**Three-finger soft pneumatic gripper, small size**

**Who needs it**
- Machine builders fit it under the wrist of their pick-and-place robots to handle small round or irregular parts that hard jaws would mark.
- They want one tube, no wiring and no adjustment.

**What it must do**
- Grip parts 18 to 36 mm across and centre them, with all fingers moving together.
- Carry 0.15 kg hanging, with a factor of two against slipping (dry part, friction 0.6).
- Close in under half a second, and open by itself when vented.
- Last a million grips before the gripping surfaces are changed.

**What it fits**
- The customer's bracket: four M5 screws on a 30 mm circle, against a flat face.
- The customer's air fitting: G1/8 to ISO 228, central, with 6 mm of thread and a washer that seals on the same face. The tube has a 4 mm bore.
- Air available: normally down to −0.6 bar, −0.7 bar at most, and up to +0.3 bar. Every unit is proof tested at +0.5 bar.

**Limits**
- At most 72 mm from bracket to fingertips.
- Inside a 75 mm circle with the fingers at their widest.
- At most 130 g.

**Surroundings and service**
- Indoors, at room temperature, washed with water and mild detergent.
- Worn gripping surfaces are changed at the machine by hand, without tools or glue, and return to within 1° of their old angle.

**Business**
- 3,000 a year, at a middle price.
- We make robot end effectors in many sizes, so each size must pay for its own tooling. Our moulds have no side cores, and we strip undercuts only from parts whose walls average under 3 mm.

---

## What the fingers must deliver

The payload weighs 0.15 × 9.81 = 1.5 N, so with the factor of two the grip must hold 2.9 N. At a friction of 0.6, each of three fingers presses with 2.9 / (3 × 0.6) = 1.6 N.

The hanging part also levers tilted fingers open. I size for a 15 mm part, below the brief's smallest, so that some tilt is left in hand. There the contact lies about 30 mm below the finger's root and 19 mm inside it. Each finger needs 1.6 × 0.030 + 0.98 × 0.019 = 0.07 N·m.

The proof test sets the other load: +0.5 bar tries to blow the soft part off its mount.

## Which way the air closes the fingers

| Question | Chosen | Alternative | Why it loses |
|---|---|---|---|
| What moves the fingers | Vacuum lifts a domed floor, and solid fingers on its rim tilt with it | Hollow fingers that curl when inflated | At +0.3 bar, a finger 30 mm wide and 15 mm thick with 2 mm walls has a 26 × 11 mm cavity: 8.6 N on a 6.5 mm arm, or 0.056 N·m. That is short even before its walls bend |
| | | Piston and hinged fingers | Ample force, but three pivots, a sliding seal and a return spring to wash and assemble |
| How the soft part is held | Bead snapped into a groove | Glue | Cannot be changed at the machine |
| | | Clamp band | An extra piece, and a screwed band needs a tool |
| Underside of the cap | Spherical dish | Flat | Stops the floor after 11 mm of lift |

The gripper is therefore two pieces: a silicone cup with three fingers, and an aluminium cap that closes it. One floor drives all three fingers, which keeps them in step.

## The floor as actuator

The chamber bore is 51 mm, or 2,043 mm². At −0.6 bar the air load is 0.06 × 2,043 = 123 N. The cup is 56 mm outside, which leaves a 2.5 mm wall that can tilt with the floor. The floor is 2 mm thick, thinner than the wall, so it moves first. At rest it bulges down 6 mm.

I estimate 0.09 N·m at each finger at −0.6 bar. On a 15 mm part that would give stiff fingers 0.09 / 0.030 = 3 N with no load hanging. With the load's own leverage, stiff fingers would hold 3 × 0.6 × 0.09 / (0.030 + 0.6 × 0.019) = 3.9 N, against the 2.9 N needed.

The dish in the cap has the shape of the drawn-in floor: 45 mm across its mouth and 13 mm deep at the port's edge. From about −0.5 bar the floor should lie in it, so deeper vacuum adds little stretch or force. A cross of grooves, 0.5 mm deep and about 3 mm wide, keeps the port open to the whole chamber.

## Fingers that reach 15 mm and clear 36 mm

The rib crests stand on a 42 mm circle at rest, so a 36 mm part enters with 3 mm to spare on each side. At 23.5° of tilt the lowest ribs enclose 14.6 mm. Neighbouring tips are then about 0.4 mm apart, so an 18 mm width is close to the most that fits. The release puff tilts the fingers about 9° outward, to a 53 mm circle.

Each finger is 36 mm long below the cup's edge and 7 mm thick at the tip. Three half-round ribs at 2 mm pitch touch the part. Above them the inner face is hollowed to 2.1 mm behind their crests, which takes out silicone. The back has a slight knee, 1 mm proud.

## A joint that holds at +0.5 bar and peels off by hand

The proof pressure pushes with 0.05 × 2,043 = 102 N. The cap's spigot has a 45 mm neck and a 51 mm barb, so the barb catches the bead over a 3 mm step. Between the rounded edges that leaves a ring of about 320 mm², at roughly 0.32 MPa.

- **Seal:** the bead's 44 mm bore stretches by 1 mm onto the neck. Vacuum also pulls the rim against the cap's shoulder, and pressure pushes the bead against the barb.
- **Latch:** the groove is 7 mm wide for a bead 6.8 mm high at its root, so a straight push latches it.
- **Angle:** a 4 mm key over each finger enters a 4.2 mm slot in the spigot's nose, below the sealing faces. The play is about a quarter of a degree each way.

## Port and threads over a live chamber

The port thread runs through to the dish. It is 8 mm long with its chamfers, so the fitting's 6 mm of thread ends clear of the floor. The M5 threads lie over the chamber and are blind: 7 mm of thread in an 8.5 mm hole. At least 1.7 mm of metal remains between the holes and the vent grooves.

## Making 3,000 a year

| Piece | Material | Process | What it asks of the shape |
|---|---|---|---|
| Cap | Aluminium 6061-T6 | Turned from a sawn slug in two chuckings; drilled, tapped and slotted on the mill; tumbled, anodised | Round profile, with the groove and dish open to turning tools |
| Body | Silicone, 60 Shore A | Compression moulded in a heated three-plate tool with a loose insert and a loose core | Thin walls, and undercuts that stretch off |

Die casting the cap would need a tool, and the groove behind the barb and the threads would still have to be machined.

The body's bead must stretch from 44 to 51 mm over the core, which is 16%. The shop allows this only where walls average under 3 mm. So I core out the thick rim with a slot 1.2 mm wide and 4.5 mm deep, and ramp the keys' undersides. The body comes out only just under the limit: twice its 26 cm³ over its surface of some 180 cm² is about 2.9 mm.

## Air supply, assembly and service

The fitting and tube are bought by the customer, whose ejector, valves and vacuum switch stay on the robot. A check valve there can hold the grip if power fails. The gripper has no cables.

1. Deflash the body; inspect the floor for voids and the finger roots for tears.
2. Stand it in a nest that carries the cup's edge between the fingers.
3. Wet the bead with alcohol, set the cap's slots over the keys and push straight down. I expect 40 to 60 N.
4. Let it dry, then test at −0.6 and +0.5 bar.

For service, a thumb peels the cup off. A new one is wetted, pushed on by hand without the nest, and left to dry.

## Check against the brief

- **Parts of 18 to 36 mm:** met by geometry, 14.6 to 42 mm; the tilt at −0.6 bar is to be tested.
- **Centring:** to be tested. An uneven floor closes the fingers off centre, so the mould's core must be well located.
- **0.15 kg with a factor of two:** not met on small parts, though 3.9 N is calculated against 2.9 N. The sum treats the finger as stiff, and a silicone finger bows: at a modulus of about 3.6 MPa, 1.6 N moves its tip by some 1.6 × 30³ / (3 × 3.6 × 430) = 9 mm. On an 18 mm part, 23.5° of tilt leaves only 1.7 mm for that. The finger must become stiffer, or its root tilt further, before release; then to be tested.
- **Closing under 0.5 s:** from fully spread, 32.5° at an expected 120°/s is 0.27 s; to be tested with the customer's ejector.
- **Opening when vented:** to be tested.
- **A million grips:** to be tested. The 0.5 mm blend at the finger root is the likely place for a tear.
- **Bracket and port:** met, with four M5 threads on a 30 mm circle in a flat face 44 mm across, and a central G1/8 with about 7 mm of full thread for the fitting's 6 mm. The face is clear for the washer out to 24 mm across.
- **Proof at +0.5 bar:** to be tested. I expect a dry joint to hold past 0.6 bar. An oiled one could fall below 0.5, so it must never be oiled, and softer silicone also cuts the hold.
- **Height of 72 mm:** met, 64 mm at rest and about 65 mm spread.
- **75 mm circle:** met, about 67 mm with the fingers spread.
- **130 g:** 115 g estimated; to be weighed.
- **Washing:** silicone and anodised aluminium suit it. Whether detergent creeps into the joint and weakens its hold is to be tested.
- **Change by hand:** no tool or glue, but alcohol and drying time are needed; push force to be tested.
- **Angle within 1°:** about 0.5° from one end of the keys' play to the other, at nominal sizes. Not yet shown with tolerances: 1° is 0.4 mm at the keys, so those of key and slot must be set to add under 0.2 mm.
- **Middle price:** not costed. Whether 3,000 a year pay for the body's mould must be worked out before release.

design.py (build123d, millimetres) builds the pieces and their assembly, and ends with product, the parts list, where each made piece names the folder of its shop programs. Its other words: bodies: what moves as one, the first standing still; joins: how the copies of a body hold; order: each copy with the way it comes from, and how far; show: about six seconds of the product at work; stands: false if it is held, hung or bolted down; mounted: what a wall, door or bench holds; part_of: the larger machine; limbs: a latch, tab or flap that bends as part of its piece; yearly: how many are made in a year; spec: the ratings, loads, sizes and flows of such a product; drives: what moves each axis; tools: tool points with their payload.

FILE: design.py
"""Three-finger soft gripper: a silicone cup with three fingers, closed by an aluminium cap.

Vacuum at the port draws the cup's domed floor up into the cap. The fingers stand on the rim of that floor
and tilt with it, so their tips close on the work. Vented, the silicone springs back; a puff spreads the tips.
"""
import math

from build123d import *


HEIGHT = 64
OUTER_D = 56  # cap and cup are flush

# Cap
CAP_H, BEVEL = 10, 6
EDGE_BREAK = 0.2
CAP_TURN = -13  # the bolt pattern against the fingers, set by the keys
PORT_D, PORT_PITCH = 9.728, 0.907  # G1/8 to ISO 228, for a push-in fitting that seals on the top face
PORT_MOUTH_D = 10.4
PORT_L = 8  # the fitting's 6 of thread and 2 to spare
THROAT_CHAMFER = 0.7  # keeps the thread's end away from the cup's floor
MOUNT_D, MOUNT_PITCH = 5, 0.8  # M5 to ISO 261, for the wrist bracket
MOUNT_COUNT, MOUNT_CIRCLE_D = 4, 30
MOUNT_MOUTH_D = 5.4
MOUNT_THREAD_DEPTH, MOUNT_DRILL_DEPTH = 7, 8.5  # blind, so that the chamber stays tight
MOUNT_DRILL_D, DRILL_POINT = 4.2, 140
SPIGOT_D, SPIGOT_H = 51, 11  # the spigot is a neck, a barb of this diameter, and a nose
NECK_D, GROOVE_W = 45, 7  # the groove is wider than the bead, so that a straight push latches it
BARB_LAND, BARB_ROUND = 1, 0.4
NOSE_D, NOSE_ROUND = 47, 0.6  # where the lead-in begins
DISH_MOUTH_D = 45  # a bowl of the drawn-in floor's shape: from about -0.5 bar on it backs the floor and ends its stretch
VENT_D, VENT_DEPTH = 5, 0.5  # a cross of shallow grooves keeps the port open to the whole chamber behind the floor

# Cup; the silicone is of 60 Shore A
DOME_H = 6
BORE_D = 51  # leaves a wall thin enough to tilt with the floor and to strip off the mould's core
FLOOR_T, FLOOR_FILLET = 2, 2  # thinner than the wall, so that it moves first

# The bead alone holds the cup, which is the spare part: wetted with alcohol it pushes on with 40 to 60 N, dry it stays on
# to over 0.6 bar, and a thumb peels it off. It seals on the neck that stretches it; vacuum also presses the rim's two lips
# on the shoulder, and pressure the bead on the barb. The cup is drawn as moulded, before it stretches
BEAD_D, BEAD_H = 44, 6.5
BEAD_RAMP = 0.3  # the underside falls toward the wall and draws the rim up to the shoulder
BEAD_FILLET = 0.5
MOUTH_D, MOUTH_H = 48, 5  # the bead's lead-in
LIP_T, RECESS_W, RECESS_DEPTH = 1.7, 1.2, 4.5  # the rim is cored out behind its outer lip, for even walls

# A key in the bore over each finger sits in a slot of the nose, below the faces that seal
KEY_W, KEY_DEPTH, KEY_RAMP = 4, 3.5, 2.5
KEY_LEAD, KEY_PLAY = 0.5, 0.2
KEY_HEADROOM = 1  # the key rises as the vacuum shortens the wall

# Fingers
FINGER_COUNT, FIRST_FINGER = 3, -90
FINGER_L, FINGER_W, TIP_T = 36, 18, 7
KNEE_DROP, KNEE_PROUD = 8, 1  # the crease on the back, from the cup's edge
HOLLOW_Z, HOLLOW_DEPTH = 17, 2.1  # the inner face, behind the ribs' crests
ROOT_T, ROOT_SINK = 8, 1  # the root, where it ends inside the floor
RIB_COUNT, RIB_PITCH, RIB_R = 3, 2, 0.6
EDGE_ROUND = 0.5  # along the sides and the root of the inner face

# Ratings
SHUT_ANGLE = 23.5  # the ribs enclose less than 15, and the tips' edges all but meet
OPEN_ANGLE = 9  # at the release pressure: the ribs stand on a circle of 53
GRIP_BAR, PEAK_BAR = -0.6, -0.7
RELEASE_BAR, PROOF_BAR = 0.3, 0.5
TUBE_BORE = 4
GRIP_TORQUE, PEAK_TORQUE = 0.09, 0.093  # N m a finger at the grip and peak vacuum: 3 and 3.1 N on a part of 15
FINGER_SPEED = 120  # degrees a second
PAYLOAD_KG = 0.15  # the grip vacuum holds 4 N on a part of 15 at a friction of 0.6
GRAMS = 115

OUTER_R = OUTER_D / 2
SEAM_Z = HEIGHT - CAP_H
KNEE_Z = FINGER_L - KNEE_DROP
DOME_Z = FINGER_L - DOME_H
DOME_R = (OUTER_R**2 + DOME_H**2) / (2 * DOME_H)
GRIP_R = OUTER_R - TIP_T
DISH_DEPTH = CAP_H + SPIGOT_H - PORT_L  # at the port's edge
SLOT_W = KEY_W + KEY_PLAY
SLOT_DEPTH = SPIGOT_H - GROOVE_W - BARB_LAND  # up to the barb's land
MOUNT_POINT_H = MOUNT_DRILL_D / 2 / math.tan(math.radians(DRILL_POINT / 2))
FINGER_ANGLES = [FIRST_FINGER + k * 360 / FINGER_COUNT for k in range(FINGER_COUNT)]
FIRST_SLOT = FIRST_FINGER - CAP_TURN

# The dish is a sphere through the port's edge and its own mouth; DISH_Z is its centre, in the cap's coordinates
DISH_Z = DISH_DEPTH / 2 - SPIGOT_H - (DISH_MOUTH_D**2 - PORT_D**2) / (8 * DISH_DEPTH)
DISH_R = math.hypot(DISH_MOUTH_D / 2, SPIGOT_H + DISH_Z)
VENT_PATH_R = DISH_R + VENT_DEPTH - VENT_D / 2
THROAT_Z = CAP_H - PORT_L + THROAT_CHAMFER  # where the port's inner chamfer, in which the vents end, meets its thread


def corner(sketch, r, z):
    """The corner of a half section that lies at radius r and height z."""
    return sketch.vertices().sort_by_distance((r, z, 0))[0]


def dome_z(r, depth=0):
    """The height of the floor at radius r, that deep inside its outer face."""
    return DOME_Z + DOME_R - math.sqrt((DOME_R - depth) ** 2 - r**2)


def side_reach(r):
    """How far out along a finger its flat sides meet the radius r."""
    return math.sqrt(r**2 - (FINGER_W / 2) ** 2)


def on_finger(angle, out, across, z=0):
    """A point so far out along the finger at that angle, and so far across it."""
    return Vector(out, across, z).rotate(Axis.Z, angle)


def make_cap():
    """Origin: the middle of the shoulder that the cup's rim lies against."""
    barb, nose = (SPIGOT_D / 2, -GROOVE_W), (NOSE_D / 2, -SPIGOT_H)
    dish_mouth, dish_top = (DISH_MOUTH_D / 2, -SPIGOT_H), (0, DISH_Z + DISH_R)
    with BuildPart() as cap:
        # Bevelled disc, spigot with its neck, barb and nose, and dish
        with BuildSketch(Plane.XZ) as section:
            with BuildLine():
                Polyline(
                    dish_top,
                    (0, CAP_H),
                    (OUTER_R - BEVEL, CAP_H),
                    (OUTER_R, CAP_H - BEVEL),
                    (OUTER_R, 0),
                    (NECK_D / 2, 0),
                    (NECK_D / 2, -GROOVE_W),
                    barb,
                    (SPIGOT_D / 2, -GROOVE_W - BARB_LAND),
                    nose,
                    dish_mouth,
                )
                TangentArc(dish_top, dish_mouth, tangent=(1, 0))
            make_face()
            chamfer(corner(section, OUTER_R, 0), EDGE_BREAK)
            fillet(corner(section, *barb), BARB_ROUND)
            fillet([corner(section, *nose), corner(section, *dish_mouth)], NOSE_ROUND)
        revolve(axis=Axis.Z)

        # Air port, chamfered outside and in the dish
        with Locations((0, 0, CAP_H)):
            CounterSinkHole(PORT_D / 2, PORT_MOUTH_D / 2, counter_sink_angle=90)
        with Locations((0, 0, THROAT_Z)):
            Cone(PORT_D, 0, PORT_D, mode=Mode.SUBTRACT)

        # Vent grooves across the dish
        with Locations(Plane.XZ.shift_origin((0, 0, DISH_Z)), Plane.YZ.shift_origin((0, 0, DISH_Z))):
            Torus(VENT_PATH_R, VENT_D / 2, mode=Mode.SUBTRACT)

        # Slots for the cup's keys
        with BuildSketch(Plane.XY.offset(-SPIGOT_H)):
            with PolarLocations(NOSE_D / 2, FINGER_COUNT, FIRST_SLOT):
                Rectangle(2 * SLOT_W, SLOT_W)
        extrude(amount=SLOT_DEPTH, mode=Mode.SUBTRACT)

        # Mounting threads, each over its tap drill's hole
        with PolarLocations(MOUNT_CIRCLE_D / 2, MOUNT_COUNT):
            with Locations((0, 0, CAP_H)):
                CounterSinkHole(MOUNT_D / 2, MOUNT_MOUTH_D / 2, MOUNT_THREAD_DEPTH, counter_sink_angle=90)
                Hole(MOUNT_DRILL_D / 2, MOUNT_DRILL_DEPTH)
            with Locations((0, 0, CAP_H - MOUNT_DRILL_DEPTH - MOUNT_POINT_H / 2)):
                Cone(0, MOUNT_DRILL_D / 2, MOUNT_POINT_H, mode=Mode.SUBTRACT)
    return cap.part


def make_body():
    """Origin: on the axis, level with the fingertips."""
    bore_r, bead_r = BORE_D / 2, BEAD_D / 2
    bead_tip, bead_root = (bead_r, SEAM_Z - BEAD_H), (bore_r, SEAM_Z - BEAD_H - BEAD_RAMP)
    key_r, key_foot = bore_r - KEY_DEPTH, SEAM_Z - SPIGOT_H
    key_top, mid_wall = key_foot + SLOT_DEPTH - KEY_HEADROOM, (bore_r + OUTER_R) / 2
    cup_edge = (OUTER_R, FINGER_L)
    floor_edge = (bore_r, dome_z(bore_r, FLOOR_T))
    rib_root_r = GRIP_R + RIB_R
    ribs_end = (rib_root_r, (RIB_COUNT - 1) * RIB_PITCH + 2 * RIB_R)
    root = (OUTER_R - ROOT_T, FINGER_L - ROOT_SINK)

    with BuildPart() as body:
        # The fingers' section with its ribs, turned into a ring
        with BuildSketch(Plane.XZ):
            with BuildLine():
                Polyline(root, cup_edge, (OUTER_R + KNEE_PROUD, KNEE_Z), (OUTER_R, 0), (rib_root_r, 0), ribs_end)
                ThreePointArc(ribs_end, (GRIP_R + HOLLOW_DEPTH, HOLLOW_Z), root)
            make_face()
            with Locations(*[(rib_root_r, RIB_R + k * RIB_PITCH) for k in range(RIB_COUNT)]):
                Circle(RIB_R)
        revolve(axis=Axis.Z)

        # Three fingers with parallel sides are kept of the ring
        with BuildSketch():
            with PolarLocations(OUTER_R - TIP_T / 2, FINGER_COUNT, FIRST_FINGER):
                Rectangle(3 * TIP_T, FINGER_W)
        extrude(amount=FINGER_L, mode=Mode.INTERSECT)

        # Cup: domed floor, wall, bead and cored rim
        with BuildSketch(Plane.XZ) as section:
            with BuildLine():
                TangentArc((0, DOME_Z), cup_edge, tangent=(1, 0))
                Polyline(cup_edge, (OUTER_R, SEAM_Z), (MOUTH_D / 2, SEAM_Z), (bead_r, SEAM_Z - MOUTH_H), bead_tip, bead_root, floor_edge)
                TangentArc((0, DOME_Z + FLOOR_T), floor_edge, tangent=(1, 0))
                Line((0, DOME_Z + FLOOR_T), (0, DOME_Z))
            make_face()
            fillet(corner(section, *floor_edge), FLOOR_FILLET)
            fillet([corner(section, *bead_tip), corner(section, *bead_root)], BEAD_FILLET)
            with Locations((OUTER_R - LIP_T - RECESS_W / 2, SEAM_Z)):
                SlotOverall(2 * RECESS_DEPTH, RECESS_W, rotation=90, mode=Mode.SUBTRACT)
        revolve(axis=Axis.Z)

        # Each finger's hollow is blended into its sides and into the dome
        for angle in FINGER_ANGLES:
            hollow = body.faces().sort_by_distance(on_finger(angle, GRIP_R + HOLLOW_DEPTH, 0, HOLLOW_Z))[0]
            fillet(hollow.edges().sort_by(Axis.Z)[1:], EDGE_ROUND)

        # Keys, with a lead-in along their sides and a ramp below that strips off the mould's core
        with BuildPart(mode=Mode.PRIVATE) as key:
            with BuildSketch(Plane.XZ):
                Polygon((mid_wall, key_top), (key_r, key_top), (key_r, key_foot), (mid_wall, key_foot - KEY_RAMP), align=None)
            extrude(amount=KEY_W / 2, both=True)
            chamfer(key.edges().filter_by(Axis.X) + key.edges().filter_by(Axis.Z).group_by(Axis.X)[0], KEY_LEAD)
        with PolarLocations(0, FINGER_COUNT, FIRST_FINGER):
            add(key.part)
    return body.part


def finger_limb(name, angle, margin=0.1):
    """A finger bends about the line where its back meets the cup's edge; a positive angle closes it."""
    plan = [on_finger(angle, out, side * FINGER_W / 2) for out in (side_reach(OUTER_R - ROOT_T), OUTER_R + KNEE_PROUD) for side in (-1, 1)]
    low = [min(p.X for p in plan) - margin, min(p.Y for p in plan) - margin, -margin]
    high = [max(p.X for p in plan) + margin, max(p.Y for p in plan) + margin, dome_z(OUTER_R - ROOT_T) - margin]
    return {
        "name": name,
        "of": "Body-1",
        "flexes": "Body-1",
        "box": [low, high],
        "at": list(on_finger(angle, side_reach(OUTER_R), 0, FINGER_L)),
        "axis": list(on_finger(angle, 0, 1)),
        "range": [-OPEN_ANGLE, SHUT_ANGLE],
    }


if __name__ == "__main__":
    assembly = Compound(children=[
        Location((0, 0, SEAM_Z), (0, 0, CAP_TURN)) * make_cap(),  # Cap-1
        Location((0, 0, 0)) * make_body(),  # Body-1
    ])

FINGERS = [f"finger {k + 1}" for k in range(FINGER_COUNT)]
AIR_WAY = {"of": "air", "in": [0, 0, HEIGHT - 1], "out": [0, 0, FINGER_L], "bore": TUBE_BORE}

product = {
    "name": "Three-finger soft pneumatic gripper",
    "yearly": 3000,
    "pieces": {
        "Cap": {"folder": "cap", "material": "aluminium 6061-T6", "finish": "aluminium"},
        "Body": {"folder": "body", "material": "silicone", "finish": "#a5281e rubber"},
    },
    "bodies": {"gripper": ["Cap-1", "Body-1"]},
    "joins": [["Body-1", "Cap-1", "snap"]],
    "limbs": [finger_limb(name, angle) for name, angle in zip(FINGERS, FINGER_ANGLES)],
    # Air is the only supply: ejector, valves, vacuum switch and stop circuit belong to the robot, and there is no cable or board.
    "drives": [{"joint": name, "by": ["Body-1", name], "rated": GRIP_TORQUE, "peak": PEAK_TORQUE, "speed": FINGER_SPEED} for name in FINGERS],
    "tools": [{"on": "Body-1", "at": [0, 0, RIB_R + RIB_PITCH], "payload_kg": PAYLOAD_KG}],
    # The cup stands in a nest that carries its edge between the fingers; the cap comes down with its slots over the keys
    "order": [{"put": ["Body-1"]}, {"put": ["Cap-1"], "from": [0, 0, 1], "travel": 2 * SPIGOT_H}],
    "show": [
        {"move": dict.fromkeys(FINGERS, -OPEN_ANGLE), "seconds": 1},
        {"move": dict.fromkeys(FINGERS, SHUT_ANGLE), "seconds": 1.5},
        {"move": dict.fromkeys(FINGERS, SHUT_ANGLE), "seconds": 1.5},
        {"move": dict.fromkeys(FINGERS, -OPEN_ANGLE), "seconds": 1},
        {"move": dict.fromkeys(FINGERS, 0), "seconds": 1},
    ],
    "stands": False,
    "mounted": ["Cap-1"],
    "part_of": "pick-and-place robot",
    "spec": {
        "grams": GRAMS,
        "size": [None, None, HEIGHT],
        "mates": [["Cap-1", "G1/8"], ["Cap-1", f"M{MOUNT_D}"], ["Cap-1", f"PCD {MOUNT_CIRCLE_D}"]],
        "flows": [{**AIR_WAY, "bar": bar} for bar in (GRIP_BAR, PEAK_BAR, RELEASE_BAR)],
        "loads": [{"on": "Body-1", "newtons": round(PAYLOAD_KG * 9.81, 1), "way": [0, 0, -1]}, {"in": "Body-1", "bar": PROOF_BAR}],
    },
}
